**Background**

We sell household goods online and want an entry-level robot vacuum cleaner with a mop and a charging dock. Our buyers live in flats with hard floors and thin rugs. They want one start button, the remote control we already supply (38 kHz infrared), and no app. Bad reviews and returns come from hair jams, robots stuck on door sills, and units damaged in the post.

**Goals**

- Clean for 1.1 hours on a charge at no more than 10 W, then find the dock unaided.
- Travel at 0.2 m/s or more.
- Reach at least 1,000 Pa of suction with the inlet sealed.
- Leave no more than 30 mm of a room corner unswept, measured from the corner.
- Cross sills 8 mm high.
- Hold 0.4 litre of dust and 60 ml of water; together these weigh up to 0.15 kg.
- Turn away from furniture and from stairs.
- Let the owner empty, refill, and replace worn cleaning parts and the battery without opening the body.

**Constraints**

- 100,000 sets a year.
- Body no more than 340 mm across and 85 mm high, to pass under sofas. Soft parts may stand out further.
- Dock no more than 140 mm wide, 100 mm deep and 110 mm high, with its back against a wall.
- Robot and dock together under 2 kg.
- Recharge within 5 hours from our 12 V, 0.5 A adapter, which has a 5.5 × 2.1 mm plug.
- Indoor use among hair, grit and damp.
- Household appliance safety to IEC 60335-2-2; any lithium cells cleared for transport to UN 38.3.
- Survive a 0.8 m drop in the retail carton.
- Factory cost of US$32 a set, for a selling price near US$100.

**Design reasoning**

## What the floor asks of it

Robot, dust and water weigh about 1.65 kg, or 16.2 N. At worst the two drive wheels carry it all, 8.1 N each. The hardest moment is the 8 mm sill. Corners set the brushes, sofas set the height, and price rules out anything that doesn't clean.

## Choices that shape the robot

| Question | Chosen | Rejected, and why |
|---|---|---|
| Body | Round, 303 mm | A square front 300 mm wide reaches corners, but its own corners sweep 424 mm as it turns |
| Finding its way | Bump, turn, infrared homing | A laser turret about 20 mm high makes 96 mm; the limit is 85 |
| Pick-up | Side brushes and a plain suction mouth | A roller brush cleans rugs better, but winds up hair and needs another geared motor. At 2 W it cuts running time by a fifth |
| Wheels | On sprung arms | Fixed wheels hang clear on a sill, as worked below |
| Water | Felt wicks | A pump adds a motor, a hose and a driver |

## Fitting a fan under a sofa

The chassis floor ends at z 15 and the shell's ceiling is at z 69. The fan's scroll is 53.4 mm across, so it fills that height with 0.3 mm to spare at each end. It holds a 45 mm impeller on a brushless motor. At 19,000 rpm the tip runs at 44.8 m/s, and ½ × 1.2 × 44.8² gives about 1,200 Pa sealed.

The rim stands at 76 mm, above the lid at 74 and the button at 74.4. The carton therefore presses on the rim.

## Getting over the sill

The caster's fork has 28° skids that meet an 8 mm edge before its roller does. The nose weighs about 3.5 N. With friction of 0.3, lifting it takes 3.5 × tan(28° + 16.7°) = 3.5 N. The wheels push with 2 × 0.06 / 0.032 = 3.75 N at rated torque, less the cloth's drag. The skids start 9 mm up and lead the roller down to 3 mm, where its flank takes 3.5 × tan 46° = 3.6 N. Stalled wheels have torque for 15.6 N, but once the nose is up the arm springs hold the tyres down with only 2 × 3.5 = 7 N. The arms trail, so the push itself adds 3.6 × 32 / 55 = 2.1 N, and 3.6 N takes a grip of 3.6 / 9.1 = 0.40. Skids 2.5 mm higher would leave the roller ahead below 6.5 mm, where its 69° flank takes 3.5 × tan 69° = 9.1 N. That would need a run-up or a grip of 9.1 / 12.3 = 0.74, which a damp or dusty floor may not give.

With the nose 8 mm up, the tail rests on its cloth and the body rises about 4 mm at the axle. Each arm can drop its wheel 55 × sin 18° = 17 mm, so the tyres stay down. The spring pulls with 8.3 N on a 23 mm lever, which makes 3.5 N at the tyre. The same arm presses a switch after 9.6 mm of drop, so a lifted robot stops but a sill doesn't stop it.

| Drive | Needs | Has |
|---|---|---|
| Wheel on the sill | 8.1 N × 21.2 mm = 0.17 N·m | 0.25 N·m stalled |
| Wheel speed | 0.2 m/s | 4,800 rpm / 64.3 = 75 rpm, 0.25 m/s |
| Side brush | about 0.02 N·m | 0.07 N·m stalled |
| Last wheel gear, stalled | 0.25 N·m / 12 mm = 21 N on a tooth | about 37 MPa over 3.2 mm of face; acetal yields near 65 |
| Axle | 8.1 N, 7.5 mm out from the wheel's seat | 14 MPa in 3.5 mm steel |

The wheel motor lies across the robot on the arm's pivot, so its lead hardly moves. Brushed motors serve the price. So do the common parts: six equal wheel gears, four equal pinions, and one brush gearbox for both sides.

## From the corner to the bin

With the robot against both walls and a brush turned to the corner, the corner point lies 94 mm from the brush's axis. The brush reaches 70 mm and leaves 24 mm. Brushes of 94 mm would clash, since their axes are 160 mm apart. The 20 mm strip between the two circles falls within the 54 mm mouth.

The mouth is a soft nozzle that folds back on a sill; its rigid frame stays 11 mm up. Dirt passes a silicone flap into a lift-out bin with about 0.5 litre of room. A pleated filter stands before the fan, and three bars across the fan's inlet keep fingers out when the bin is away.

## Water under the belly

The belly is 13 mm above the floor. A flat tank between z 3 and z 11.4 holds about 67 ml. Two wicks feed the cloth, and a 35° ramp lets the tank ride over edges. It hangs on four hooks that point aft, so drag seats them. A sprung latch releases it.

## A light dock against a wall

Two coded beams, parted by a baffle, tell the robot which side it is on; a beacon on top marks the dock all round, out to about 0.6 m. Sprung contacts meet two pads under the nose. The jack is in the dock's side, so the back can touch the wall.

Stalled wheels can push with 15.6 N. Holding that by friction of 0.6 takes 26 N of weight, which breaks the 2 kg limit. The wall takes the push instead.

## Pieces and how they're made

At 100,000 a year almost every shape earns a mould, and most need no slides.

| Pieces | Material | Process | What it asks of the shape |
|---|---|---|---|
| Chassis, shell, lid, bumper, arms, housings, fan, bin, tank, dock | ABS | Injection moulding | Walls of 1.4 to 2 mm, draft, bosses for thread-forming screws |
| Button, windows, beacon | PC | Injection moulding | Smoked or infrared-clear |
| Gears, bushes, wheel hubs, caster fork | Acetal | Injection moulding | Teeth in one mould half |
| Brush gearbox's case and cover, caster roller | PA6 | Injection moulding | Shafts run in the plastic itself |
| Brush hubs | PP | Moulded round the tufts | Parting slopes with the arms |
| Tyres | TPU | Moulded over the hubs | A rib keys them |
| Mouth lip | TPE | Injection moulding | Open throat |
| Axles, caster stem | Steel | Cold heading | Stepped and round |
| Pinions | Brass | Turned and hobbed | 2 mm bore |
| Pads, dock contacts | Brass, phosphor bronze | Stamping | Constant thickness |
| Gaskets, felt, cloth, flap | Sheet | Die cutting | Flat |
| Tank plug | Silicone | Pressed in a mould | An undercut that strips out |
| Springs | Spring steel | Coiled | Round wire |
| Boards | FR4 | Etched and soldered | Flat |

Bought parts include the motors, a two-cell 7.4 V pack of 1,500 mAh, microswitches, rocker, jacks, pins, filter paper and screws.

## Leads, assembly and care

Every lead in the robot ends in a keyed socket on the main board. Wheel leads are tied to the motor cans at the pivots. All four microswitches open their loop when pressed, so a broken lead also reads as a press.

Arms, gearboxes, fan and caster are built first and go into the chassis from above or below. The main board follows, then the shell, bumper, battery, brushes and tank. The owner lifts out the bin, undoes one screw for each brush, and undoes two for the battery door. A window in the battery room gives access to the plug.

## Check against the brief

| Target | Verdict |
|---|---|
| 1.1 h running | To be tested: 1.5 Ah / 1.2 A = 1.25 h. A pack of 1,200 mAh has the same size and costs slightly less, but gives only 1.0 h, before any reserve for going home. The robot turns for home at 6.8 V, and a test must show that this comes no sooner than 1.1 h |
| 10 W | Not shown yet: 7.4 V × 1.2 A = 8.9 W, but a full pack gives 8.4 V. There the fan holds 4.5 W and the other 0.6 A takes 5.0 W. These 9.5 W rest on estimated currents, which must be measured |
| 0.2 m/s | To be tested: 0.25 m/s at 7.4 V, less under load or on a nearly flat pack |
| 1,000 Pa | To be tested; estimate 1,200 |
| Corner, 30 mm | To be tested: 24 mm at best, with the robot against both walls and a brush turned to the corner |
| 8 mm sill | To be tested: lifting the nose takes up to 3.6 N, besides the cloth's drag. The tyre needs a grip of tan 41° = 0.88 on the edge, which friction alone may not give, so its 1.4 mm lugs must hook on; if they slip, the tread must be deeper. The push that lifts the tail up the tank's ramp has yet to be worked out |
| 0.4 l dust | To be tested: there is about 0.5 l of room, but only about 0.2 l lies below the flap, and dust piled higher may hold it shut. Unless the flap still opens at 0.4 l, its chimney must rise above the present z 40 |
| 60 ml water | Met: about 67 ml |
| 0.15 kg load | Met: 1.5 + 0.15 = 1.65 kg, which asks for 0.17 N·m at each wheel on the sill, of 0.25 stalled |
| Furniture, stairs, homing | To be tested: a sprung bumper on two switches, homing receivers at the nose, an infrared wall sensor on each side, and three sensors that look down at the floor |
| Owner's care | Met for the brushes, filter, cloth and battery: no shell screw is touched. The bin lifts out to be emptied, and the tank unlatches to be refilled |
| One button, remote | Met for the button, on top. The remote isn't shown: receivers at the nose must also read its 38 kHz code from behind, or another is needed |
| Hair, grit, damp | To be tested: felt washers guard the brush spindles, and a dust lip the wheel gears |
| Body 340 × 85 | Met: 303 × 76 |
| Dock 140 × 100 × 110 | Met: under 125 × 87 × 99 |
| 2 kg | Met by estimate: 1.65 kg empty, with dock |
| 5 h recharge | To be tested: 1.5 Ah / 0.36 A = 4.2 h, plus the taper |
| Adapter | Met: 5.5 × 2.1 jacks on dock and robot |
| Safety, transport, carton drop | To be tested; the carton and its cushions aren't in the model yet |
| US$32 | Not costed; parts, moulds and assembly must be added up before release. Served by brushed drive motors, bump-and-turn travel, no roller, wicks and shared parts |

Four weak spots stay open. The robot keeps no map, so it can miss patches; the buyer must say whether that will do. The dock slides if no wall backs it, so the instructions must call for one. The bin's cover has no gasket and relies on suction to draw it down; it needs one if leaks cost the 1,000 Pa. The fan hangs on rubber with only 0.3 mm above and below, so it may buzz; if the grommets give more than that, they must be stiffer or the scroll smaller.

design.py (build123d, millimetres) builds the pieces and their assembly, and ends with product, the parts list, where each made piece names the folder of its shop programs. Its other words: bodies: what moves as one, the first standing still; joins: how the copies of a body hold; joints: a tree, each at 0 in the pose drawn; stops: copies that meet at the end of a range; couples: gears, screws, belts and cables; followers: pushed along until they touch; rolls: how it runs on the floor; springs: their two ends; cables: drawn only; order: each copy with the way it comes from, and how far; show: about six seconds of the product at work; along: threaded on before the wire is fixed; limbs: a latch, tab or flap that bends as part of its piece; yearly: how many are made in a year; spec: the ratings, loads, sizes and flows of such a product; drives: what moves each axis; tools: tool points with their payload. Part 1 of 4:

FILE: design.py
"""Round robot vacuum with mop tank, and its charging dock. It drives toward -x; its left side is -y."""

import math
from functools import cache

from build123d import *


# Moulding and fastening
WALL = 2
DRAFT = 1
RIB_DRAFT, CORE_DRAFT = 0.6, 0.55
PILOT, CLEAR, BOSS = 2.3, 3.2, 5.8  # for 2.9 thread-forming screws
SMALL_PILOT, SMALL_CLEAR, SMALL_BOSS = 1.75, 2.4, 4.6  # for 2.2 thread-forming screws
BOARD_T = 1.6

# Body
RADIUS, HEIGHT = 151.5, 76
BELLY = 13  # underside of the chassis
BED, SPRUE_AT = BELLY + WALL, (10, 0)
SUNK_Z, SUNK_D, SUNK_CUP_D = BELLY + 0.4, 6.2, 9  # the screws of door and mouth lie flush in cups, clear of a sill
BAND_Z, SEAM_Z = 21.5, 26  # the black band under the white wall
TOP_R, TOP_Z = 134.5, 74
DECK_Z = 71  # under lid and panel
CEILING = DECK_Z - WALL
RIM_IN, RIM_OUT, SHOULDER_R, SHOULDER_Z = 142.5, 149, 150.95, 72.6
SPLIT_X = -20.5  # front end of the fixed wall
NOSE_SHIFT, NOSE_R, NOSE_Z, LEDGE_R = 2.5, 145, 24.5, 146.4  # behind the bumper the body is set back for its travel and swing
TOWERS = [(x, side * y) for x, y in ((-130, 38), (-16, 134), (62, 122), (126, 48)) for side in (1, -1)]
TOWER_Z = 54
VENT_W, VENT_H, VENT_Z = 57, 16, 50
NOTCH_W, NOTCH_L = 27, 15.6  # finger notch

# Lid, front panel and button
SEAM_X, SEAM_GAP = -85.4, 1
HINGE_X, HINGE_Y, HINGE_Z = -100, 70, 68.5
NECK_W, NECK_T, STUB_D, STUB_L, LID_SWING = 16, 4, 3.6, 22.2, 95
MAGNET_AT, MAGNET_Z, MAGNET_D, MAGNET_H, STRIKE_T = (118, 0), 69, 6, 2, 0.8
PANEL_SCREWS = [(x, side * y) for x, y in ((-115, 42), (-89.5, HINGE_Y - 13), (-89.5, HINGE_Y + 13)) for side in (1, -1)]
CUP_Z = 64
BUTTON_X, BUTTON_D, RING_D, BUTTON_Z = -94, 41, 52, 74.4
RING_SCREW_Y, BUTTON_BOARD_Z, TACT_H, BUTTON_TRAVEL, BUTTON_FOOT_Z, BUTTON_PLAY = 23.7, 62, 5, 0.4, 69, 0.4
BUTTON_STOP_Z = BUTTON_FOOT_Z - BUTTON_TRAVEL

# Bumper
BUMP = 4
BUMP_SWING = 0.7  # degrees each way at half its travel
BUMPER_X = SPLIT_X - BUMP
FLANGE_Z = 73.5
WINDOW_Y, WINDOW_H, WINDOW_Z = 131, 14, 56
GUIDE_Y = (60, 122)
STRIP_Z, STRIP_R, STRIP_END_X = 22, 147.3, -38.5
LUG_R, LUG_ANGLES, LUG_D, LUG_H = 146.3, (102, 155, 205, 258), 7, 5.4
KEEL_X, KEEL_Y, KEEL_W, KEEL_PLAY, FINGER_Y, FINGER_PLAY = -136, 19.5, 4, 0.2, 136, 2
KEY_X, KEY_Y, KEY_H = -143, KEEL_Y - 0.9, 2.6  # a key on each keel bears on a rib of the bumper, and takes its side loads
BUMP_SPRING_Y, BUMP_SPRING_Z, BUMP_SPRING_X, BUMP_SPRING_L, BUMP_SPRING_D, BUMP_WIRE = 25, 33, -146, 19, 6, 0.4
BUMP_SWITCH_X, BUMP_SWITCH_Y, BUMP_SWITCH_Z = -87, 105.5, 31
SWITCH_L, SWITCH_W, SWITCH_H, SWITCH_PEGS, PEG_D, PLUNGER_L = 6.5, 12.8, 5.8, 6.5, 1.9, 4  # sub-miniature microswitch

# Switch recess, in a frame whose z points out of the wall
RECESS_ANGLE, RECESS_W, RECESS_H, RECESS_R = -86, 36, 33, 145.5
ROCKER_AT, JACK_AT = (4.5, 49.3), (-8, 35)

# Wheel drive
TRACK, WHEEL_D, WHEEL_W, HUB_D, LUGS = 230, 64, 15, 57, 20
AXLE_Z = WHEEL_D / 2
MODULE, SHIFT, BACKLASH = 0.5, 0.35, 0.08
PINION_TEETH, WHEEL_GEAR_TEETH, AXLE_TEETH = 10, (38, 16), 48
FIRST_CENTRE = MODULE * (PINION_TEETH + WHEEL_GEAR_TEETH[0]) / 2
GEAR_S = [FIRST_CENTRE + k * MODULE * sum(WHEEL_GEAR_TEETH) / 2 for k in range(3)]
ARM_L = GEAR_S[-1] + MODULE * (WHEEL_GEAR_TEETH[1] + AXLE_TEETH) / 2
ARM_Y, ARM_R, ARM_WALL, ARM_DEPTH, DROP = 86, 14.6, 1.8, 16.8, 18
FACE, GEAR_STEP, GEAR_L, FIRST_PLANE = 3, 3.4, 6.6, 2.6
ARM_SCREWS = [(18.7, 11.4), (18.7, -11.4), (70.7, 0)]
COLLAR_D, PIVOT_D, HORN_T, HORN_H, HORN_NOTCH = 28.4, 8, 4, 27, 1
PIN_D, PIN_L, PIN_Z, PIN_PLAY = 2, 18, 0.8, 0.7
AXLE_D, AXLE_L, AXLE_W, GEAR_SEAT_D, HUB_SEAT_D = 4, 34, 0.5, 4.4, 3.5
BUSH_D, BUSH_FLAT, BUSH_L, BUSH_TOP = 7, 3.1, 3, 5
ARM_SPRING_Y, ARM_SPRING_Z, ARM_SPRING_L, ARM_SPRING_D, ARM_WIRE, SPRING_POST_L = 88, 55, 60.4, 7.5, 0.8, 4.4  # the length is inside its hooks
ARM_SPRING_X = -ARM_L - HORN_T / 2 + HORN_NOTCH
HOOK_X = ARM_SPRING_X + ARM_SPRING_L
HOUSING_Y, HOUSING_WALL, HOUSING_Z = (85.3, 107.5, 125), 1.8, 48  # inner faces
ROOF_Z = HOUSING_Z + HOUSING_WALL
HOUSING_SCREWS, HOUSING_EAR_Z = [(-25, 79.3), (17, 79.3), (-45.3, 113.5)], 24
DROP_SWITCH_X, DROP_SWITCH_Y = -45.1, 103
CAN_D, CAN_BOSS_D, CAN_HOLES, CAN_TAG, SHAFT_D, SHAFT_L = 24.4, 6.4, 17, 8, 2, 8  # face of the 310 and 370 can motors
WHEEL_CAN_L, BRUSH_CAN_L, FAN_CAN_L, PINION_L = 30.8, 18.4, 20, 4
TAG_W, TAG_T, TAG_SHOULDER, TAG_L, TAG_SLOT = 2, 0.5, 1.2, 3.6, (2.6, 1)
ENCODER_W, REAR_SHAFT_L, TIE_W, TIE_LEAD_R = -WHEEL_CAN_L - TAG_SHOULDER, 7.6, -19, 13.5

# Side brushes
BRUSH_X, BRUSH_Y, BRUSH_REACH = -90, 80, 70
BRUSH_HUB_D, BRUSH_ARM_L, BRUSH_OFFSET, BRUSH_Z, TUFT_D, SQUARE = 27, 16, 11, 8.6, 3, 4.2
TUFT_Z, TUFT_TILT = 9.4, 11  # free, the bristles would end 4 below the floor
BRUSH_GEAR_TEETH, SPINDLE_TEETH, SPINDLE_D = (56, 10), 58, 6
BRUSH_GEAR_S = MODULE * (SPINDLE_TEETH + BRUSH_GEAR_TEETH[1]) / 2
BRUSH_MOTOR_S = BRUSH_GEAR_S + MODULE * (BRUSH_GEAR_TEETH[0] + PINION_TEETH) / 2
GEARBOX_ANGLE, GEARBOX_Z, GEARBOX_TOP, GEARBOX_WALL, GEARBOX_LID = 233, 16.5, 27, 1.5, 1.8
GEARBOX_SCREWS = [(9, 18), (9, -18), (49.5, 0)]

# Caster, battery, pads and main board
CASTER_X, TRAIL, ROLLER_D, ROLLER_W, WELL_D, WELL_Z, BUSH_Z, STEM_D = -115, 6, 20, 12, 33.6, 25, 42, 4
BATTERY_X, BATTERY_L, BATTERY_W, BATTERY_TOP, DOOR_SCREW_Y = -76.5, 38, 70, 36, 42
SKID_X, SKID_Z, SKID_ANGLE = -13, 9, 28
BATTERY_PLUG_AT, BATTERY_WINDOW, BATTERY_PAD_X = (-69.5, 0), (22, 30), -87.5
PAD_X, PAD_Y, PAD_Z, PAD_L, PAD_PLATE, PAD_W, PAD_T, PAD_TAB = -111, 25, 10.6, 16, 14.2, 12, 0.3, 5
MAIN_Z, MAIN_SCREWS = 47, [(x, side * y) for x, y in ((-113, 33), (-64, 27)) for side in (1, -1)]
MAIN_OUTLINE = [(-128, -28), (-120, -38), (-98, -38), (-94, -45), (-59.5, -45), (-59.5, 45), (-94, 45), (-98, 38), (-120, 38), (-128, 28)]
CLIFF_R, CLIFF_ANGLES, CLIFF_EYE, CLIFF_SCREW, CLIFF_Z = 139.2, (116, 180, 244), 3.5, 11.5, 29
HOOD_W, HOOD_L = 6.4, 14
WALL_SENSOR_AT, WALL_SENSOR_Z, WALL_SENSOR_TURN, WALL_SENSOR_PEG = (-65, 101.5), 53, 130, 5.2
HOMING_AT, DIVIDER_X, DIVIDER_W = (-122.5, 4.8), -142.6, 7

# Air path
MOUTH_X, MOUTH_Z, MOUTH_SCREW_Y, LIP_Z, LIP_T, LIP_FLANGE = -40, 4, 47.5, 0.8, 1.5, 1
THROAT_L, THROAT_W = 7, 54  # 2.5 l/s make 6.6 m/s in the throat, and 7.9 under the lip
MOUTH_GASKET_T, MOUTH_GASKET_W, FAN_GASKET_T = 3.5, 2.2, 4.5
BAY = [(-55.3, -43), (-36, -43), (-24, -61), (56, -61), (56, 61), (-24, 61), (-36, 43), (-55.3, 43)]
BIN_Z, BIN_TOP, BIN_WALL, BIN_PLAY, CHIMNEY_Z, BIN_HOOK_X = 17.8, 69.4, 1.6, 0.9, 40, 16
BIN_FRONT = BAY[0][0] + BIN_PLAY - 0.55
BIN_SIDE = BAY[4][1] - BIN_PLAY + 0.55
LATCH_W, LATCH_ROOT_Z, LATCH_SWING, CATCH_X, CATCH_Z = 16, 50, 5.5, BIN_FRONT - 3.8, 64.4
BARB_Z = CATCH_Z - 0.4
COVER_PIN, COVER_PIN_L, KNUCKLE_D, KNUCKLE_L, COVER_TAIL, COVER_SWING = (BIN_SIDE + 2.9, BIN_TOP - 0.6), 24, 4.6, 6, 4.2, 142
COVER_HOOK_Y, COVER_HOOK_W, COVER_HOOK_L, COVER_HOOK_SWING, THUMB_TAB = BIN_SIDE + 1.2, 10.4, 11, 5.5, 5.5
FLAP_X, FLAP_T, FLAP_BAR_Z, FLAP_BAR_T, FLAP_COLLAR_D, FLAP_SCREW_Y = MOUTH_X - THROAT_L / 2 - 3.7, 0.3, CHIMNEY_Z + 0.25, 1.5, 3.4, 18
FILTER_X, FILTER_W, FILTER_H, FILTER_T, FILTER_TAB_W, FILTER_TAB_H = 40.3, 76, 44, 11, 20, 5.4
FAN_X, FAN_Z, IMPELLER_D, BLADES, INLET_D, GRILLE_PITCH = 58.4, 40.7, 45, 9, 26, 6.5
SCROLL_D, SCROLL_SHIFT, SCROLL_WALL, COVER_T, BACK_Z, BACK_T = 50.6, 1.3, 1.4, 1.6, 15, 1.6
FAN_FEET, FOOT_Y, FOOT_Z, GROMMET_D, DUCT_SCREWS = (-46, 60), -12, 8.5, 6, [(-35, 10), (49.5, 10)]
DUCT_FOOT = (-37, 2, 46)

# Mop
CLOTH_T, CLOTH_SQUEEZE, TAPE_T, TANK_X, TANK_R, TANK_TOP, TANK_WALL, TANK_SLIDE = 2.5, 0.5, 1, 48, 120, 11.4, 1.4, 4
TAPE_Z = CLOTH_T - CLOTH_SQUEEZE
TANK_Z = TAPE_Z + TAPE_T
TANK_RAMP, TANK_RAMP_ANGLE, DIRECTOR_W, DIRECTOR_H = 9, 35, 0.7, 0.35
TANK_HOOKS = [(x, side * y) for x, y in ((40, 72), (107, 62)) for side in (1, -1)]
TAPES = [(68, -66), (68, 0), (68, 66), (104, 0)]
WICKS, WICK_D, FILL_AT, FILL_D = [(66, 33), (66, -33)], 5, (92, 0), 10
TANK_LATCH_AT, TANK_LATCH_L, TANK_GRIP_Z = (127, 5), 15, 5.4

# Dock, in its own frame: the ramp's front edge lies along x
DOCK_AT, DOCK_TURN = (239, -123), 3
DOCK_FOOT, RAMP_W, RAMP_WAIST, RAMP_LOW, RAMP_HIGH, RAMP_RUN, DOCK_WALL = 1, 108, 36, 3, 10, 44, 1.6
TOWER_FRONT, TOWER_BACK, TOWER_HOLLOW, TOWER_CROWN, DOCK_H = (50, 46), (62, 71), 58, 86, 85
CASTER_BAY_W, CASTER_BAY_L, CONTACT_X, CONTACT_Y, CONTACT_W, CONTACT_T, CONTACT_TOP = 29, 34, 23.5, 17, 9, 0.38, 13.8
POD_W, POD_Z, LEAF_Z, CONTACT_SCREW_Y, CONTACT_EYE_Y = 15, 8, 6, 63, 68.5
FULCRUM_Y, LEAF_PRELOAD = 36, 0.2  # a rib of the sole bends each leaf up
RAMP_ROUND, COVE_R, BAY_FLOOR, BAY_LEAD = 0.8, 2.2, DOCK_FOOT + 1.4, 3.5
BEACON_Y, BEACON_D, BEACON_H, BEACON_FOOT_D, STEP = 74, 16, 13, 21, 1.2
BEACON_Z, BEACON_ROOF, MIRROR_D, MIRROR_ANGLE = DOCK_H + 0.4, BEACON_H - 1.6, 8.4, 35
PANE_W, PANE_H, PANE_Z = 76, 48, 44
DOCK_SCREWS = [(side * x, y) for x, y in ((43, 59), (33, 74)) for side in (1, -1)]
CAP_SCREWS, CAP_SCREW_Z = [(-34, 66), (34, 66)], 62
DOCK_BOARD_Y, DOCK_BOARD_W, DOCK_BOARD_H, DOCK_BOARD_Z, DOCK_JACK_Z = 76, 50, 46, 35, 24
BEAM_X, BEAM_Z, BAFFLE_Y, BAFFLE_T = 3.5, 55, 63.6, 2.3
DOCK_FEET = [(side * x, y) for x, y in ((40, 18), (24, 77.5)) for side in (1, -1)]

SIDES = (-1, 1)  # left, right
CUT, COMMON = Mode.SUBTRACT, Mode.INTERSECT


# Sketches and features that many pieces share


def polar(radius, angle, x=0):
    return x + radius * math.cos(math.radians(angle)), radius * math.sin(math.radians(angle))


def slope(angle):
    return math.tan(math.radians(angle))


def both(points):
    return [(x, side * y) for x, y in points for side in SIDES]


def rect(x0, x1, y0, y1, corner=0):
    return outline([(x0, y0), (x1, y0), (x1, y1), (x0, y1)], corner)


def oblong(length, width, corner=0, at=(0, 0)):
    return rect(at[0] - length / 2, at[0] + length / 2, at[1] - width / 2, at[1] + width / 2, corner)


def outline(points, corner=0, grow=0):
    area = sum(x0 * y1 - x1 * y0 for (x0, y0), (x1, y1) in zip(points, points[1:] + points[:1]))
    with BuildSketch() as sketch:
        Polygon(*(points if area > 0 else points[::-1]), align=None)
        if corner:
            fillet(sketch.vertices(), corner)
        if grow:
            offset(amount=grow)
    return sketch.sketch


def disc(diameter, at=(0, 0)):
    with BuildSketch() as sketch, Locations(at):
        Circle(diameter / 2)
    return sketch.sketch


def stadium(length, width, at=(0, 0), turn=0):
    with BuildSketch() as sketch, Locations(at):
        SlotOverall(length, width, rotation=turn)
    return sketch.sketch


def prism(sketch, z0, z1, draft=DRAFT):
    """The sketch at z0, extruded to z1 and narrowing that way by the draft."""
    with BuildPart() as feature:
        extrude([face if face.normal_at().Z > 0 else -face for face in sketch.faces()], abs(z1 - z0), taper=draft)
        if z1 < z0:
            mirror(about=Plane.XY, mode=Mode.REPLACE)
    return Pos(0, 0, z0) * feature.part


def along_x(sketch, x0, x1, draft=0):
    """A sketch in y and z, extruded along x."""
    return Plane.YZ * prism(sketch, x0, x1, draft)


def along_y(sketch, y0, y1, draft=0):
    """A sketch in x and z, extruded along y."""
    return Plane.XZ * prism(sketch, -y0, -y1, draft)


def turned(profile, at=(0, 0)):
    """A profile of radii and heights, revolved about an upright axis."""
    with BuildPart() as feature:
        with BuildSketch(Plane.XZ):
            Polygon(*profile, align=None)
        revolve(axis=Axis.Z)
    return Pos(*at) * feature.part


def posts(points, diameter, z0, z1, draft=RIB_DRAFT, lead=0):
    """Bosses or core pins from z0 to z1, with a lead-in chamfer at z1."""
    way, tip = math.copysign(1, z1 - z0), diameter / 2 - abs(z1 - z0) * slope(draft)
    end = [(tip + lead * slope(draft), z1 - way * lead), (tip - lead, z1)] if lead else [(tip, z1)]
    post = turned([(0, z0), (diameter / 2, z0), *end, (0, z1)])
    return [Pos(*point) * post for point in points]


def bores(points, diameter, z0, z1, lead=0.3, draft=0):
    """Holes that open at z0 with a lead-in chamfer."""
    way = math.copysign(1, z1 - z0)
    bore = turned([(0, z0), (diameter / 2 + lead, z0), (diameter / 2, z0 + way * lead), (diameter / 2 - abs(z1 - z0) * slope(draft), z1), (0, z1)])
    return [Pos(*point) * bore for point in points]


def pilots(points, diameter, z0, z1):
    """Cored holes for thread-forming screws."""
    return bores(points, diameter + 0.05, z0, z1, 0.25, CORE_DRAFT)


def seats(points, diameter, z0, z1, grip):
    """Holes for pins and shafts: drafted down to a straight seat as long as the grip."""
    way, r = math.copysign(1, z1 - z0), diameter / 2
    run = abs(z1 - z0) - grip
    mouth = r + run * slope(CORE_DRAFT)
    seat = turned([(0, z0), (mouth + 0.2, z0), (mouth, z0 + way * 0.2), (r, z0 + way * run), (r, z1), (0, z1)])
    return [Pos(*point) * seat for point in points]


def sunk_cups(points):
    """Cups that rise through the chassis' floor from a plate under it."""
    return posts(points, SUNK_CUP_D, BELLY, BED, DRAFT, 0.3)


def sunk_holes(points):
    """Room in those cups for a screw's head and shank."""
    return posts(points, SUNK_D, BELLY - WALL, SUNK_Z, DRAFT) + posts(points, CLEAR, SUNK_Z, BED, 0)


def behind(x, z, draft=RIB_DRAFT):
    """All that lies behind a leaning plane through x at the height z."""
    return along_y(outline([(x - z * slope(draft), 0), (200, 0), (200, 100), (x + (100 - z) * slope(draft), 100)]), -200, 200)


def flat(sketch, thickness, holes=()):
    """A piece cut from sheet."""
    with BuildPart() as piece:
        with BuildSketch():
            add(sketch)
            for hole in holes:
                add(hole, mode=CUT)
        extrude(amount=thickness)
    return piece.part


def mirrored(piece):
    with BuildPart() as twin:
        add(piece)
        mirror(about=Plane.XZ, mode=Mode.REPLACE)
    return twin.part


@cache
def teeth(count, shift):
    """Involute teeth, 20 degrees. A pinion (shift above 0) has a tooth on +x, a wheel a gap."""
    pitch, pressure = MODULE * count / 2, math.radians(20)
    addendum = 0.9 if shift > 0 else 1  # a pinion's teeth are cut short of their points
    base, root, tip = pitch * math.cos(pressure), pitch - MODULE * (1.25 - shift), pitch + MODULE * (addendum + shift)
    involute = lambda r: math.tan(angle := math.acos(min(base / r, 1))) - angle
    half = lambda r: math.degrees((MODULE * (math.pi / 2 + 2 * shift * math.tan(pressure)) - BACKLASH) / (2 * pitch) + involute(pitch) - involute(r))
    low, step = max(root, base), 360 / count
    radii = [low, (low + tip) / 2, tip]
    with BuildSketch() as sketch:
        with BuildLine() as line:
            edges = []
            for k in range(count):
                middle = step * (k + (0 if shift > 0 else 0.5))
                rise, fall = ([polar(r, middle + way * half(r)) for r in radii] for way in (-1, 1))
                gap = [fall[0], polar(root, middle + half(low)), polar(root, middle + step - half(low)), polar(low, middle + step - half(low))]
                gap = gap if root < base else gap[::3]
                edges += [Edge.make_three_point_arc(*rise), Edge.make_line(rise[2], fall[2]), Edge.make_three_point_arc(*fall[::-1])]
                edges += [Edge.make_line(a, b) for a, b in zip(gap, gap[1:])]
            add(Wire(edges))
        make_face(line.edges())
    return sketch.sketch


# Where the sub-assemblies lie

RECESS = Plane((*polar(RECESS_R, RECESS_ANGLE), 0), x_dir=(*polar(1, RECESS_ANGLE + 90), 0), z_dir=(*polar(1, RECESS_ANGLE), 0)).location
ARM = {side: Plane((-ARM_L, side * ARM_Y, AXLE_Z), x_dir=(1, 0, 0), z_dir=(0, side, 0)).location for side in SIDES}
GEARBOX = {side: Location((BRUSH_X, side * BRUSH_Y, 0), (0, 0, side * GEARBOX_ANGLE)) for side in SIDES}
BRUSH = {side: GEARBOX[side] * Rot(0, 0, -side * 90) for side in SIDES}
CLIFFS = [Location((*polar(CLIFF_R, angle, NOSE_SHIFT), 0), (0, 0, angle)) for angle in CLIFF_ANGLES]
WALL_SENSORS = {side: Location((WALL_SENSOR_AT[0], side * WALL_SENSOR_AT[1], WALL_SENSOR_Z), (0, 0, side * WALL_SENSOR_TURN)) for side in SIDES}
FAN = Plane((FAN_X, 0, FAN_Z), x_dir=(0, 1, 0), z_dir=(1, 0, 0)).location
DOCK = Location((*DOCK_AT, 0), (0, 0, DOCK_TURN))
STRIP_SCREWS = [polar(LUG_R, angle) for angle in LUG_ANGLES]
RING_SCREWS = both([(BUTTON_X, RING_SCREW_Y)])
DOOR_SCREWS = both([(BATTERY_X, DOOR_SCREW_Y)])
MOUTH_SCREWS = both([(MOUTH_X, MOUTH_SCREW_Y)])
FLAP_SCREWS = both([(FLAP_X, FLAP_SCREW_Y)])
FAN_MOUNTS = [(FAN_X + z, x, FAN_Z + y) for x, y, z in (*((x, FOOT_Y, FOOT_Z) for x in FAN_FEET), DUCT_FOOT)]
CONTACT_SCREWS = [(side * CONTACT_X, CONTACT_SCREW_Y) for side in SIDES]


def spot(place, x=0, y=0, z=0):
    return [round(v, 3) for v in (place * Pos(x, y, z)).position]


def way(place, x=0, y=0, z=0):
    return [round(v, 4) for v in (place * Pos(x, y, z)).position - place.position]


def switch_pegs(x, y):
    return [(x + SWITCH_L - 2, y + side * SWITCH_PEGS / 2) for side in SIDES]


# Outside


def wall_r(z):
    """Outer radius of the white wall."""
    return RADIUS + (SHOULDER_R - RADIUS) * (z - SEAM_Z) / (SHOULDER_Z - SEAM_Z)


def drum(inset, z0=SEAM_Z - 10, z1=HEIGHT + 10):
    """The room inside a face that runs parallel to the white wall."""
    return turned([(0, z0), (wall_r(z0) - inset, z0), (wall_r(z1) - inset, z1), (0, z1)])


def vent_opening():
    return along_x(stadium(VENT_W, VENT_H, (0, VENT_Z)), RADIUS - 12, RADIUS + 60)


def recess_opening(grow=0):
    side, top = RECESS_W / 2 + grow, SEAM_Z + RECESS_H + grow
    return RECESS * prism(outline([(-side - 0.4, SEAM_Z - 1), (side + 0.4, SEAM_Z - 1), (side, top), (-side, top)]), -4, 12, 0)


def button_lugs(grow=0):
    return [Rot(0, 0, turn) * oblong(BUTTON_D + 6.5 + 2 * grow, 8 + 2 * grow, 1.5 + grow) for turn in (-45, 45)]


def button_opening():
    """A pocket whose floor stops the button's skirt, open in the middle for the switch and the lights"""
    pocket = [prism(plan, DECK_Z, BUTTON_STOP_Z, RIB_DRAFT) for plan in (disc(BUTTON_D + 0.8), *button_lugs(0.35))]
    through = [prism(plan, DECK_Z, BUTTON_BOARD_Z, RIB_DRAFT) for plan in (disc(BUTTON_D - 6), stadium(2 * RING_SCREW_Y + SMALL_BOSS + 0.4, SMALL_BOSS + 0.4, turn=90))]
    return [Pos(BUTTON_X, 0) * room for room in pocket + through]


def cover_ways():
    """Room beside the bin for its cover's thumb tab on the left, and its hinge on the right"""
    return [oblong(width, 16, 2, (BIN_HOOK_X, side * BAY[4][1])) for side, width in zip(SIDES, (22, COVER_PIN_L + 5))]


def thumb_well(grow=0):
    """Sunk in the deck ahead of the bin's latch, which catches under its floor"""
    return prism(rect(CATCH_X - 9 - grow, BIN_FRONT + 5, -11 - grow, 11 + grow, 2 + grow), DECK_Z, CATCH_Z + 1.6 - grow)


def panel_backing():
    """Two ribs behind the top edge of the switch panel"""
    ribs = []
    for y in (-16.5, 16.5):
        ribs += [prism(rect(RECESS_R - 7, end, y - 0.8, y + 0.8), HEIGHT, z, RIB_DRAFT) for end, z in ((RECESS_R - WALL, SEAM_Z + RECESS_H - 4), (RADIUS, SEAM_Z + RECESS_H + 0.3))]
    return [Rot(0, 0, RECESS_ANGLE) * rib for rib in ribs]


def make_shell():
    ring, backing = TOP_R + 0.8, panel_backing()
    with BuildPart() as shell:
        add(turned([(0, SEAM_Z), (RADIUS, SEAM_Z), (SHOULDER_R, SHOULDER_Z), (RIM_OUT, HEIGHT), (RIM_IN + 0.5, HEIGHT), (RIM_IN - 0.5, TOP_Z), (ring, TOP_Z), (ring - 0.1, DECK_Z), (0, DECK_Z)]))
        fillet(shell.edges().filter_by(GeomType.CIRCLE).filter_by(lambda e: e.center().Z > SHOULDER_Z - 0.1 and e.radius > RIM_IN), 1)
        add(behind(SPLIT_X, SEAM_Z), mode=COMMON)
        add(drum(WALL, z1=CEILING) - backing, mode=CUT)
        hollow = turned([(ring + 1.8, CEILING), (wall_r(CEILING) - WALL, CEILING), (SHOULDER_R - WALL, 72), (RIM_OUT - 1.2, TOP_Z), (RIM_IN + 1.7, TOP_Z), (RIM_IN + 0.7, 72), (ring + 1.9, 72)])
        add((hollow & behind(SPLIT_X + WALL, SEAM_Z, DRAFT)) - posts(TOWERS, BOSS + 0.6, HEIGHT, CEILING) - backing, mode=CUT)
        # Front ledge, on which the bumper rides
        add(prism(disc(2 * LEDGE_R, (NOSE_SHIFT, 0)), CEILING, DECK_Z) - behind(SPLIT_X + 1.5, SEAM_Z))
        add([vent_opening(), recess_opening(0.15) - backing], mode=CUT)
        with BuildSketch(Plane.XY.offset(CEILING - 1)), Locations((TOP_R, 0)):
            Ellipse(NOTCH_L / 2, NOTCH_W / 2)
        extrude(amount=TOP_Z - CEILING + 1.2, mode=CUT)
        # Bosses, cups for the panel, sleeves for the button board and hinge cradles
        add(posts(TOWERS, BOSS + 0.4, CEILING, TOWER_Z) + posts(PANEL_SCREWS, 8.6, CEILING, CUP_Z - WALL, DRAFT) + posts(RING_SCREWS, 8, CEILING, BUTTON_BOARD_Z, DRAFT))
        add([prism(oblong(STUB_D + 4, STUB_L + 3.8, 1, at), CEILING, HINGE_Z - 3.6) for at in both([(HINGE_X, HINGE_Y)])])
        add(pilots(TOWERS, PILOT, TOWER_Z, CEILING) + posts(PANEL_SCREWS, SMALL_BOSS + 0.7, DECK_Z, CUP_Z, DRAFT) + posts(PANEL_SCREWS, SMALL_CLEAR, CUP_Z, CUP_Z - WALL, 0), mode=CUT)
        add([Pos(BUTTON_X, 0) * prism(plan, CEILING, BUTTON_STOP_Z - 1.6) for plan in (disc(BUTTON_D + 4), *button_lugs(1.95))])
        add(button_opening(), mode=CUT)
        add([prism(rect(HINGE_X - 4.5, SEAM_X + 5.5, y - NECK_W / 2 - 0.3, y + NECK_W / 2 + 0.3), HINGE_Z - 3.6, DECK_Z, 0) for y in (-HINGE_Y, HINGE_Y)], mode=CUT)
        add([along_y(stadium(12, STUB_D + 0.2, (HINGE_X, HINGE_Z + 6 - STUB_D / 2 - 0.05), 90), y - STUB_L / 2 - 0.3, y + STUB_L / 2 + 0.3) for y in (-HINGE_Y, HINGE_Y)], mode=CUT)
        # Pocket for the lid's magnet
        add(posts([MAGNET_AT], MAGNET_D + 3.4, CEILING, MAGNET_Z - 1.6, DRAFT))
        add(bores([MAGNET_AT], MAGNET_D + 0.2, DECK_Z, MAGNET_Z), mode=CUT)
        # Divider between the two homing receivers, so that each sees its own side
        add([prism(plan, CEILING, MAIN_Z + BOARD_T + 1.4, CORE_DRAFT) for plan in (rect(DIVIDER_X, HOMING_AT[0] + 2.5, -0.8, 0.8), rect(DIVIDER_X, DIVIDER_X + 1.6, -DIVIDER_W / 2, DIVIDER_W / 2))])
        # Opening for the bin
        add(thumb_well(1.6) & prism(rect(-RADIUS, CATCH_X, -20, 20), CATCH_Z, CEILING, 0))
        add([prism(outline(BAY, 6, 0.8), DECK_Z, CEILING, 0), thumb_well(), prism(rect(CATCH_X, 0, -10, 10), DECK_Z, CEILING, 0)], mode=CUT)
        add([prism(plan, DECK_Z, CEILING, 0) for plan in cover_ways()], mode=CUT)
    return shell.part


def top_plate(x0, x1, gap):
    """The part of the top disc between x0 and x1, clear of the button's ring by the gap."""
    with BuildPart() as plate:
        with BuildSketch(Plane.XY.offset(TOP_Z - WALL)):
            Circle(TOP_R)
            add(rect(x0, x1, -RADIUS, RADIUS), mode=COMMON)
            add(disc(RING_D + 2 * gap, (BUTTON_X, 0)), mode=CUT)
        extrude(amount=WALL)
    return plate.part


def gooseneck(y):
    """Hinge arm that reaches round the front panel's edge"""
    inner, foot, hub = SEAM_X + SEAM_GAP / 2 - HINGE_X, 2.3, STUB_D / 2 + 0.3
    outer, under = inner + NECK_T, TOP_Z - WALL - HINGE_Z
    heel, toe = (foot, -math.sqrt(inner**2 - foot**2)), (-1.85, -math.sqrt(outer**2 - 1.85**2))
    with BuildPart() as neck:
        with BuildSketch(Plane.XZ.shift_origin((HINGE_X, 0, HINGE_Z)).offset(-y)):
            with BuildLine():
                Polyline((inner, 0), (inner, under), (outer + 0.1, under), (outer, 0))
                RadiusArc((outer, 0), toe, outer)
                Line(toe, (-hub, 0))
                RadiusArc((-hub, 0), (hub, 0), hub)
                Line((hub, 0), heel)
                RadiusArc(heel, (inner, 0), -inner)
            make_face()
        extrude(amount=NECK_W, both=True)
        add(prism(rect(HINGE_X - 10, SEAM_X + 10, y - NECK_W / 2, y + NECK_W / 2), TOP_Z - WALL, HINGE_Z - outer - 1, RIB_DRAFT), mode=COMMON)
        add(along_y(disc(STUB_D, (HINGE_X, HINGE_Z)), y - STUB_L / 2, y + STUB_L / 2))
    return neck.part


def make_lid():
    with BuildPart() as lid:
        add(top_plate(SEAM_X + SEAM_GAP / 2, RADIUS, 0.9))
        chamfer(lid.edges().group_by(Axis.Z)[-1], 0.3)
        add([gooseneck(y) for y in (-HINGE_Y, HINGE_Y)])
        add([prism(oblong(30, 52, 4, at), TOP_Z - WALL, DECK_Z + 0.3, 45) for at in both([(SEAM_X + 16, HINGE_Y)])])  # lands that spread the necks' load
        add(posts([polar(TOP_R - 6, angle) for angle in (-80, -20, 20, 80)], 3, TOP_Z - WALL, DECK_Z, 5))  # rests
    return lid.part


def make_front_panel():
    under = TOP_Z - WALL
    with BuildPart() as panel:
        add(top_plate(-RADIUS, SEAM_X - SEAM_GAP / 2, 0.1))
        chamfer(panel.edges().group_by(Axis.Z)[-1].filter_by(GeomType.LINE), 0.6)
        add(turned([(TOP_R - 1.2, DECK_Z), (TOP_R, DECK_Z), (TOP_R, under), (TOP_R - 1.3, under)]) - behind(SEAM_X - 2, DECK_Z, 0))
        # Bosses, and keepers over the lid's stubs
        add(posts(PANEL_SCREWS, SMALL_BOSS + 0.2, under, CUP_Z, lead=0.3))
        add([prism(oblong(2.8, 2, at=at), under, HINGE_Z + STUB_D / 2 + 0.15) for at in both([(HINGE_X, HINGE_Y + side * (NECK_W / 2 + 2)) for side in SIDES])])
        add(pilots(PANEL_SCREWS, SMALL_PILOT, CUP_Z, under), mode=CUT)
    return panel.part


def make_button_ring():
    inner, outer, screws = BUTTON_D / 2 + 0.25, RING_D / 2, both([(0, RING_SCREW_Y)])
    with BuildPart() as ring:
        add(turned([(inner, DECK_Z), (outer, DECK_Z), (outer - 0.05, TOP_Z), (outer - 0.8, BUTTON_Z + 0.2), (inner + 0.5, BUTTON_Z + 0.2), (inner + 0.05, BUTTON_Z - 0.2)]))
        add(posts(screws, SMALL_BOSS, DECK_Z, BUTTON_BOARD_Z + 0.1))
        add(pilots(screws, SMALL_PILOT, BUTTON_BOARD_Z + 0.1, DECK_Z + 1), mode=CUT)
    return ring.part


def make_button():
    r = BUTTON_D / 2
    with BuildPart() as button:
        add(turned([(0, BUTTON_Z), (r - 0.5, BUTTON_Z), (r - 0.05, BUTTON_Z - 0.4), (r, BUTTON_FOOT_Z), (r - 1.5, BUTTON_FOOT_Z), (r - 1.6, BUTTON_Z - 1.8), (0, BUTTON_Z - 1.8)]))
        # Four lugs under the ring, and the stem on the switch
        add([prism(lugs, BUTTON_FOOT_Z, DECK_Z - BUTTON_PLAY, 0) - posts([(0, 0)], BUTTON_D - 2, BUTTON_FOOT_Z, DECK_Z, 0) for lugs in button_lugs()])
        add(posts([(0, 0)], 3, BUTTON_Z - 1.8, BUTTON_BOARD_Z + TACT_H, DRAFT))
    return button.part


def window_opening(grow=0):
    rear, grow = -60, grow + 0.3
    # It narrows toward the nose by the draft of its slide
    return along_x(stadium(2 * (WINDOW_Y + grow), WINDOW_H + 2 * grow, (0, WINDOW_Z)), rear, -RADIUS - 5, CORE_DRAFT)


def make_bumper():
    inside = drum(WALL / 2)
    with BuildPart() as bumper:
        add(turned([(RADIUS - WALL, SEAM_Z), (RADIUS, SEAM_Z), (SHOULDER_R, SHOULDER_Z), (RIM_OUT, HEIGHT), (RIM_IN + 0.05, HEIGHT), (RIM_IN, FLANGE_Z + 0.5), (RIM_OUT - 1.2, FLANGE_Z), (SHOULDER_R - WALL, 72)]))
        fillet(bumper.edges().filter_by(GeomType.CIRCLE).filter_by(lambda e: e.center().Z > SHOULDER_Z - 0.1 and e.radius > RIM_OUT - 0.1), 1)
        add(behind(BUMPER_X, SEAM_Z, -RIB_DRAFT), mode=CUT)
        add(window_opening(), mode=CUT)
        # Guides round the ledge, screw lugs, spring pegs, and ribs for the switches and the keels
        features = []
        for _, y in both([(0, y) for y in GUIDE_Y]):
            wall, rim, tongue = (-math.sqrt(r * r - y * y) for r in (RADIUS, RIM_IN + 0.3, RIM_IN - 3))
            features += [along_x(oblong(WALL, 3.6, at=(y, DECK_Z + 1.85)), wall, rim, RIB_DRAFT), along_x(oblong(4, 2.4, at=(y, CEILING - 1.25)), wall, tongue, RIB_DRAFT)]
        for x, y in STRIP_SCREWS:
            features.append(along_x(oblong(SMALL_BOSS + 1.2, LUG_H + 0.3, at=(y, SEAM_Z + LUG_H / 2 - 0.15)), -math.sqrt(RADIUS**2 - (abs(y) - 3) ** 2), x + 2.8, RIB_DRAFT) - prism(oblong(400, 400), SEAM_Z - 2, SEAM_Z, 0))
        for side in SIDES:
            seat = (side * BUMP_SPRING_Y, BUMP_SPRING_Z)
            peg = posts([(0, 0)], BUMP_SPRING_D - 2 * BUMP_WIRE + 0.08, 0, 4, lead=1)[0]  # it grips the spring's end coil
            features += [along_x(disc(BUMP_SPRING_D + 1.5, seat), -RADIUS, BUMP_SPRING_X, DRAFT), Pos(BUMP_SPRING_X, *seat) * Rot(0, 90, 0) * peg]
            features.append(along_x(oblong(WALL, 8, at=(side * BUMP_SWITCH_Y, BUMP_SWITCH_Z + SWITCH_H / 2)), -110, BUMP_SWITCH_X - PLUNGER_L - 0.8, RIB_DRAFT))
            features.append(along_x(oblong(WALL, KEY_H + 0.6, at=(side * (KEY_Y - 0.1 - WALL / 2), SEAM_Z + KEY_H / 2)), -RADIUS, KEY_X, RIB_DRAFT) - prism(oblong(400, 400), SEAM_Z - 2, SEAM_Z, 0))
        add([feature & inside for feature in features])
        add(pilots(STRIP_SCREWS, SMALL_PILOT, SEAM_Z, SEAM_Z + LUG_H + 1), mode=CUT)
    return bumper.part


def make_bumper_window():
    with BuildPart() as window:
        add((drum(0.1) - drum(WALL + 0.05)) & window_opening(-0.15))
        add((drum(WALL + 0.05) - drum(WALL + 1.25)) & window_opening(1.5))  # flange
    return window.part


def strip_lugs(play=0):
    """Lugs of the bumper's strip or, with play, their notches in the chassis

    Only the two keels at the nose guide it sideways. Struck on a flank, it swings about them onto that side's switch; the fingers at its ends stop it forward.
    """
    (end_x, end_y), (front_x, front_y), travel = STRIP_SCREWS[0], STRIP_SCREWS[1], play * (BUMP + 0.3)
    lugs = []
    for side in SIDES:
        lugs.append(rect(end_x - LUG_D / 2, end_x + LUG_D / 2 + travel, side * (FINGER_Y - play * FINGER_PLAY), side * (end_y + LUG_D / 2)))
        lugs.append(stadium(LUG_D + 2 + BUMP, LUG_D + 2, (front_x + BUMP / 2, side * front_y)) if play else disc(LUG_D, (front_x, side * front_y)))
        half = KEEL_W / 2 + play * KEEL_PLAY
        lugs.append(rect(-STRIP_R + 0.3, KEEL_X + travel, side * KEEL_Y - half, side * KEEL_Y + half))
    return lugs


def make_bumper_strip():
    inner = STRIP_R
    with BuildPart() as strip:
        add(turned([(inner + 0.1, STRIP_Z), (RADIUS - 2.6, STRIP_Z), (RADIUS - 1, SEAM_Z), (inner, SEAM_Z)]))
        add(turned([(inner + 0.1, STRIP_Z), (RADIUS - 0.1, STRIP_Z), (RADIUS, SEAM_Z), (inner, SEAM_Z)]) & behind(STRIP_END_X, SEAM_Z, -DRAFT))
        add(behind(BUMPER_X, SEAM_Z, DRAFT), mode=CUT)
        add([prism(lug, SEAM_Z, STRIP_Z, RIB_DRAFT) for lug in strip_lugs()])
        add([prism(rect(-STRIP_R + 0.3, KEY_X, side * KEY_Y, side * (KEEL_Y + KEEL_W / 2)), SEAM_Z, SEAM_Z + KEY_H, RIB_DRAFT) for side in SIDES])
        add(posts(STRIP_SCREWS, SMALL_CLEAR, SEAM_Z, STRIP_Z, 0) + posts(STRIP_SCREWS, 4.6, STRIP_Z, STRIP_Z + WALL, DRAFT), mode=CUT)
    return strip.part


def make_switch_panel():
    middle = SEAM_Z + RECESS_H / 2
    with BuildPart() as panel:
        add(prism(rect(-RECESS_W / 2, RECESS_W / 2, SEAM_Z, SEAM_Z + RECESS_H, 0.6), 0, 7, RIB_DRAFT))
        add(RECESS.inverse() * drum(0.1), mode=COMMON)
        add(prism(oblong(RECESS_W - 3.2, RECESS_H - 3.2, 1, (0, middle)), 7, 0), mode=CUT)
        add(prism(oblong(RECESS_W + 8, RECESS_H, 0.3, (0, middle)), 0, -WALL, 0))
        add([prism(oblong(18.96, 12.7, at=ROCKER_AT), 0, -WALL, 0), *posts([JACK_AT], 8.2, 0, -WALL, 0)], mode=CUT)  # KCD1 rocker and M8 jack bush
    return panel.part




def bowl(inset, top=0):
    """The chassis' outside, or a face so far inside it. Its front is set back behind the bumper."""
    low, lean = BELLY + inset, 0.38 * inset
    rear = turned([(0, low), (141 - lean, low), (RADIUS - 0.1 - inset, BAND_Z + 0.5 * inset), (RADIUS - inset, SEAM_Z), *([(RADIUS - inset + 0.3, SEAM_Z + top)] if top else []), (0, SEAM_Z + top)])
    front = turned([(0, low), (NOSE_R - 5.8 - lean, low), (NOSE_R - 0.1 - inset, 19 + 0.4 * inset), (NOSE_R - inset, NOSE_Z), *([(NOSE_R - inset + 0.3, SEAM_Z + top)] if top else []), (0, SEAM_Z + top if top else NOSE_Z)], (NOSE_SHIFT, 0))
    step = behind(SPLIT_X + inset, SEAM_Z, -DRAFT)
    return (rear & step) + (front - step)


def battery_room(grow=0):
    return prism(oblong(BATTERY_L + 2 * grow, BATTERY_W + 2 * grow, 2 + grow, (BATTERY_X, 0)), BELLY, BATTERY_TOP + grow)


def caster_well(grow=0):
    return posts([(CASTER_X, 0)], WELL_D + 2 * grow, BELLY, WELL_Z + grow, DRAFT)


def tower_wells(grow=0):
    return posts(TOWERS, 7 + 2 * grow, BELLY, TOWER_Z - 1.6 + grow)


def pad_plinths():
    """Ramps that bring the charging pads down onto the dock's contacts."""
    level, foot = PAD_L / 2 + 1.5, PAD_L / 2 + 5
    ramp = along_y(outline([(PAD_X - foot, BELLY), (PAD_X - level, PAD_Z), (PAD_X + level, PAD_Z), (PAD_X + foot, BELLY)]), -RADIUS, RADIUS)
    return [ramp & prism(oblong(2 * foot + 2, PAD_W + 1.4, at=at), BELLY, PAD_Z) for at in both([(PAD_X, PAD_Y)])]


def pad_pockets(grow=0):
    return [prism(oblong(PAD_L + 2.6 + 2 * grow, PAD_W - 2.6 + 2 * grow, 1, at), BED, PAD_Z + WALL - grow) for at in both([(PAD_X, PAD_Y)])]

def make_chassis():
    gearbox_screws = [spot(place, *at)[:2] for place in GEARBOX.values() for at in GEARBOX_SCREWS]
    cliff_screws = [spot(place, 0, CLIFF_SCREW)[:2] for place in CLIFFS]
    bump_pegs = both(switch_pegs(BUMP_SWITCH_X, BUMP_SWITCH_Y))
    housing_screws, ear = both(HOUSING_SCREWS), HOUSING_EAR_Z - HOUSING_WALL
    sunk_screws = DOOR_SCREWS + MOUTH_SCREWS
    finger = STRIP_SCREWS[0][0] - LUG_D / 2
    seat = BUMP_SPRING_X + BUMP_SPRING_L
    inboard, outboard, wheel = HOUSING_Y
    with BuildPart() as chassis:
        add(bowl(0))
        add(bowl(WALL, 2), mode=CUT)
        add(pad_plinths())
        add(posts([SPRUE_AT], 6.4, BELLY, PAD_Z, 3))  # stub of the sprue
        add(pad_pockets(), mode=CUT)
        # Bin bay, with notches for the fan, the bin's latch and its cover's hook and hinge
        bay = prism(outline(BAY, 6, 2.2), BED, CEILING - 0.2, 0.55) - prism(outline(BAY, 6, 0.55), CEILING, BED, 0.58)
        notches = [prism(oblong(10, 49, at=(BAY[4][0], 0)), CEILING, BED + 2), prism(oblong(10, LATCH_W + 3, at=(BAY[0][0], 0)), CEILING, LATCH_ROOT_Z - 3)]
        add(bay - notches - [prism(plan, CEILING, BIN_TOP - COVER_HOOK_L - 4) for plan in cover_ways()])
        # Rails under the bin, and two ribs that keep it back against the fan's gasket
        add([prism(oblong(66, 1.6, at=at), BED, BIN_Z) for at in both([(16, 45)])])
        rib = outline([(BAY[0][0] - 1, BED), (BIN_FRONT + 0.42, BED), (BIN_FRONT - 0.03, 58), (BAY[0][0] - 1, 64)])
        add([along_y(rib, y - 1, y + 1) & prism(oblong(20, 2, at=(BIN_FRONT, y)), BED, 64, 0.55) for y in (-28, 28)])
        # Battery room, caster well and screw towers
        add([battery_room(1.8), *caster_well(1.6), *posts([(CASTER_X, 0)], 8, WELL_Z, BUSH_Z), *tower_wells(1.6)])
        # Bosses and posts; those on the sloping rim are tied to it
        bosses = posts(housing_screws, BOSS, BED, ear, lead=0.4) + posts(sunk_screws, SUNK_CUP_D + 3.5, BED, BED + 1.6, DRAFT) + posts(sunk_screws, BOSS, BED, BED + 10.4)
        bosses += [boss for x, y, z in FAN_MOUNTS for boss in posts([(x, y)], BOSS + 0.6, BED, z - 2)]
        bosses += posts(gearbox_screws, SMALL_BOSS + 0.2, BED, GEARBOX_TOP - WALL) + posts(cliff_screws, SMALL_BOSS + 0.2, BED, CLIFF_Z - WALL)
        bosses += posts(MAIN_SCREWS[:2], SMALL_BOSS + 0.4, BED, MAIN_Z) + posts(MAIN_SCREWS[2:], SMALL_BOSS + 0.2, BATTERY_TOP, MAIN_Z)
        bosses += [prism(oblong(2.6, SWITCH_W - 1, at=(bump_pegs[0][0], y)), BED, BUMP_SWITCH_Z) for y in (-BUMP_SWITCH_Y, BUMP_SWITCH_Y)]
        bosses += posts(bump_pegs, PEG_D, BUMP_SWITCH_Z, BUMP_SWITCH_Z + 5, 0, 0.3)
        bosses += [place * prism(rect(1.2, 4.6, CLIFF_SCREW - 1.6, CLIFF_SCREW + 1.6), BED, NOSE_Z - 0.5) for place in CLIFFS]
        bosses += [Location((x, y, 0), (0, 0, math.degrees(math.atan2(y, x)))) * prism(rect(0, 8, -3.6, 3.6), BED, NOSE_Z - 0.3) for x, y in TOWERS[:2]]
        for side in SIDES:
            bosses.append(GEARBOX[side] * Pos(GEARBOX_SCREWS[0][0], -side * GEARBOX_SCREWS[0][1]) * prism(oblong(3.2, 3.2, at=(0, -side * 2.6)), BED, NOSE_Z - 0.5))
            y = side * BUMP_SPRING_Y
            bosses += [prism(oblong(2.2, 9, at=(seat + 0.9, y)), BED, BUMP_SPRING_Z + 4, RIB_DRAFT)]
            funnel = Pos(seat - 4.4, y, BUMP_SPRING_Z) * Rot(0, 90, 0) * bores([(0, 0)], BUMP_SPRING_D + 0.5, 0, 4, 1)[0]
            bosses += [prism(oblong(1.8, 11.5, at=(seat - 3.5, y)), BED, BUMP_SPRING_Z, RIB_DRAFT) - funnel]
            # Cheeks beside the bumper's keel, and the stop for its finger
            bosses += [prism(rect(-NOSE_R, seat - 3.5, side * KEEL_Y + end * (KEEL_W / 2 + KEEL_PLAY), side * KEEL_Y + end * (KEEL_W / 2 + KEEL_PLAY + 1.6)), BED, NOSE_Z - 0.1, RIB_DRAFT) for end in SIDES]
            bosses.append(prism(rect(finger - 1.8, finger, side * (FINGER_Y - FINGER_PLAY), side * NOSE_R), BED, NOSE_Z - 0.1, RIB_DRAFT))
            # Cradles of the wheel arm's pivot
            for y0, diameter, top in ((inboard - HOUSING_WALL / 2, COLLAR_D, 25), (outboard + HOUSING_WALL / 2 - 0.2, PIVOT_D, 29.6)):
                bosses.append(prism(oblong(diameter, HOUSING_WALL, at=(-ARM_L, side * y0)), BED, top, RIB_DRAFT) - along_y(disc(diameter + 0.2, (-ARM_L, AXLE_Z)), -RADIUS, RADIUS))
            # Slotted posts for the switch panel
            post = prism(rect(RECESS_R - 4, RECESS_R + 1.5, side * (RECESS_W / 2 + 1.5), side * (RECESS_W / 2 + 5.8)), BED, SEAM_Z + 14, RIB_DRAFT)
            bosses.append(Rot(0, 0, RECESS_ANGLE) * (post - prism(rect(RECESS_R - WALL - 0.25, RECESS_R + 0.25, -RECESS_W / 2 - 4.3, RECESS_W / 2 + 4.3), SEAM_Z + 14, SEAM_Z, RIB_DRAFT)))
        bosses += [Rot(0, 0, angle) * prism(rect(RADIUS - 6, RADIUS - WALL - 0.1, -0.9, 0.9), BED, SEAM_Z + 4) for angle in (-70, -45, -20, 20, 45, 70, 90)]
        limit = bowl(WALL / 2, 60)
        add([boss & limit if max(math.hypot(v.X, v.Y) for v in boss.vertices()) > 130 else boss for boss in bosses])
        add([Rot(0, 0, angle) * prism(rect(RADIUS - 3.4, RADIUS - 1, -0.7, 0.7), BAND_Z + 1, SEAM_Z) for angle in (-70, -45, -20, 20, 45, 70, 90)])
        add([battery_room(), *caster_well(), *tower_wells()], mode=CUT)
        add(posts([(CASTER_X, 0)], 8, WELL_Z, WELL_Z - 1, 5))
        # Openings in the floor
        holes = [prism(outline([(x, side * y) for x, y in ((-52, inboard + 0.3), (20, inboard + 0.3), (20, 105.5), (35, 105.5), (35, wheel), (-36.3, wheel), (-36.3, outboard - 0.5), (-52, outboard - 0.5))], 1), BELLY, BED, 0) for side in SIDES]
        holes += [Pos(MOUTH_X, 0) * prism(throat(LIP_T + 0.2), BELLY, BED, 0), *bores(both([(BRUSH_X, BRUSH_Y)]), 9.3, BED, BELLY)]
        holes += [place * prism(oblong(HOOD_W + 0.4, HOOD_L + 0.4, 1), NOSE_Z, BELLY, 0) for place in CLIFFS]
        holes += [prism(lug, BELLY, SEAM_Z, 0) for lug in strip_lugs(play=1)]
        holes += [prism(oblong(1.2, PAD_TAB + 0.3, at=(PAD_X + end * (PAD_L / 2 + 0.3), y)), PAD_Z, PAD_Z + WALL, 0) for end in SIDES for y in (-PAD_Y, PAD_Y)]
        holes += [prism(rect(x - TANK_SLIDE - 1.5, x + 1, y - 5.2, y + 5.2), BELLY, BED, 0) for x, y in TANK_HOOKS] + [prism(oblong(3.2, 5.4, at=TANK_LATCH_AT), BELLY, BED, 0)]
        holes += [prism(oblong(*BATTERY_WINDOW, 3, BATTERY_PLUG_AT), BATTERY_TOP, BATTERY_TOP + 1.8, 0)]  # finger and thumb reach the pack's plug
        # Screw holes and the caster's bush
        holes += posts(TOWERS, CLEAR, TOWER_Z, TOWER_Z - 1.6, 0) + bores([(CASTER_X, 0)], STEM_D + 0.45, WELL_Z - 1, BUSH_Z, draft=CORE_DRAFT)
        holes += pilots(housing_screws, PILOT, ear, BED - 1) + bores(sunk_screws, SUNK_CUP_D + 0.4, BELLY, BED, draft=DRAFT) + pilots(sunk_screws, PILOT, BED, BED + 9)
        holes += [hole for x, y, z in FAN_MOUNTS for hole in pilots([(x, y)], PILOT, z - 2, z - 12)] + posts([FAN_MOUNTS[2][:2]], 3.2, BELLY, FAN_MOUNTS[2][2] - 14)
        holes += pilots(gearbox_screws, SMALL_PILOT, GEARBOX_TOP - WALL, BED + 2) + pilots(cliff_screws, SMALL_PILOT, CLIFF_Z - WALL, BED + 4)
        holes += pilots(MAIN_SCREWS, SMALL_PILOT, MAIN_Z, MAIN_Z - 7)
        add(holes, mode=CUT)
    return chassis.part


# Wheel modules. In the arm's frame x runs from the pivot to the axle, and z outward from the motor's face.


def arm_plan(radius):
    return stadium(ARM_L + 2 * radius, 2 * radius, (ARM_L / 2, 0))


def horn():
    return rect(-HORN_T / 2, HORN_T / 2, ARM_R - 1.5, HORN_H, 0.5)


def motor_holes(at=(0, 0)):
    return [(at[0], at[1] + side * CAN_HOLES / 2) for side in SIDES]


def bush_plan(play=0, at=(0, 0)):
    """The axle's bush, which a flat keeps from turning in its seat."""
    with BuildSketch() as plan:
        add(disc(BUSH_D + 2 * play, at))
        add(rect(at[0] - BUSH_D, at[0] - BUSH_FLAT - play, -BUSH_D, BUSH_D), mode=CUT)
    return plan.sketch


def bush_seat(z0, z1):
    return [prism(bush_plan(0.05, (ARM_L, 0)), z0, z1, 0), prism(bush_plan(0.35, (ARM_L, 0)), z0, z0 + math.copysign(0.3, z1 - z0), 45)]


def make_axle_bush():
    with BuildPart() as bush:
        add(prism(bush_plan(), 0, BUSH_L, 0))
        add(bores([(0, 0)], AXLE_D + 0.12, 0, BUSH_L), mode=CUT)
    return bush.part


def make_left_arm_case():
    pins, axle = [(s, 0) for s in GEAR_S], [(ARM_L, 0)]
    with BuildPart() as case:
        add(prism(arm_plan(ARM_R), ARM_DEPTH, 0, RIB_DRAFT))
        add(posts([(0, 0)], COLLAR_D, 0, -5, 0.8, 0.4))
        add([prism(arm_plan(ARM_R - 1.5), ARM_DEPTH, ARM_WALL, RIB_DRAFT), *posts([(0, 0)], CAN_D + 0.4, -5, 0)], mode=CUT)
        # Horn with a notch for the spring's hook, and a block behind its root
        add(prism(horn(), 0, HORN_T, RIB_DRAFT) - posts([(-HORN_T / 2, ARM_SPRING_Z - AXLE_Z)], 2 * HORN_NOTCH, 0, HORN_T, 0))
        add(prism(rect(-3.5, 3.5, ARM_R - 3.2, ARM_R - 1), ARM_WALL, HORN_T + 1))
        # Gear seats, the seat of the axle's bush, screw bosses and the rear ear
        add([post for k, pin in enumerate(pins) for post in posts([pin], 4.4, ARM_WALL, FIRST_PLANE + k * GEAR_STEP - 0.15)])
        add(posts(axle, BUSH_D + 3.2, ARM_WALL, BUSH_TOP) + posts(ARM_SCREWS[:2], SMALL_BOSS, ARM_WALL, ARM_DEPTH))
        ear = ARM_SCREWS[2]
        add(posts([ear], SMALL_BOSS + 0.4, ARM_DEPTH, ARM_DEPTH - 7))
        holes = [bore for k, pin in enumerate(pins) for bore in seats([pin], PIN_D + 0.04, FIRST_PLANE + k * GEAR_STEP - 0.15, PIN_Z, 2.8 if k else 1.2)]
        holes += bush_seat(BUSH_TOP, BUSH_TOP - BUSH_L) + posts(axle, AXLE_D + 0.8, BUSH_TOP, 0) + bores([(0, 0)], CAN_BOSS_D + 0.1, 0, ARM_WALL) + posts(motor_holes(), 2.2, 0, ARM_WALL, 0)
        add(holes + pilots(ARM_SCREWS[:2], SMALL_PILOT, ARM_DEPTH, ARM_DEPTH - 7) + pilots([ear], SMALL_PILOT, ARM_DEPTH, ARM_DEPTH - 7), mode=CUT)
    return case.part


def make_right_arm_case():
    return mirrored(make_left_arm_case())


def make_left_arm_cover():
    top, pins, axle = ARM_DEPTH + ARM_WALL, [(s, 0) for s in GEAR_S], [(ARM_L, 0)]
    shoulder, blind = HOUSING_Y[1] - ARM_Y - 0.6, PIN_Z + PIN_L + PIN_PLAY
    with BuildPart() as cover:
        with BuildSketch(Plane.XY.offset(ARM_DEPTH)):
            add([arm_plan(ARM_R), horn(), disc(SMALL_BOSS + 0.4, ARM_SCREWS[2])])
        extrude(amount=ARM_WALL)
        # Dust lip round the pivot's end and along the sides, gear seats, the bush's seat and the pivot stub
        lip = prism(arm_plan(ARM_R - 1.6), ARM_DEPTH, ARM_DEPTH - 1.2, 0) - prism(arm_plan(ARM_R - 2.6), ARM_DEPTH, ARM_DEPTH - 1.2, 0)
        add(lip - [prism(rect(ARM_SCREWS[0][0] - 3.6, ARM_SCREWS[0][0] + 3.6, -20, 20), 0, top, 0), prism(rect(ARM_L - 10, 80, -20, 20), 0, top, 0)])
        ends = [FIRST_PLANE + k * GEAR_STEP + GEAR_L + 0.15 for k in range(3)]
        add([post for pin, z in zip(pins, ends) for post in posts([pin], 4.4, ARM_DEPTH, z)] + posts(pins, 4.6, top, blind + 1.1))
        add(posts(axle, BUSH_D + 3.2, top, top + 2.2, DRAFT) + posts([(0, 0)], PIVOT_D + 2, top, shoulder) + posts([(0, 0)], PIVOT_D, shoulder, shoulder + 3.2, lead=0.4))
        holes = [bore for pin, z in zip(pins, ends) for bore in seats([pin], PIN_D + 0.04, z, blind, 3)]
        add(holes + bush_seat(ARM_DEPTH, ARM_DEPTH + BUSH_L) + posts(axle, AXLE_D + 0.8, ARM_DEPTH, top + 2.2) + posts(ARM_SCREWS, SMALL_CLEAR, ARM_DEPTH - 2, top, 0) + posts([(0, 0)], PIVOT_D - 3, shoulder + 3.2, top, DRAFT), mode=CUT)
    return cover.part


def make_right_arm_cover():
    return mirrored(make_left_arm_cover())


def compound_gear(wheel, pinion):
    with BuildPart() as gear:
        extrude(teeth(wheel, -SHIFT), FACE)
        extrude(teeth(pinion, SHIFT), GEAR_L)
        add(bores([(0, 0)], PIN_D + 0.12, 0, GEAR_L, 0.2), mode=CUT)
        add(turned([(3, 0), (MODULE * wheel / 2 - 2.3, 0), (MODULE * wheel / 2 - 2.5, 1.2), (3.2, 1.2)]), mode=CUT)
    return gear.part


def make_wheel_gear():
    return compound_gear(*WHEEL_GEAR_TEETH)
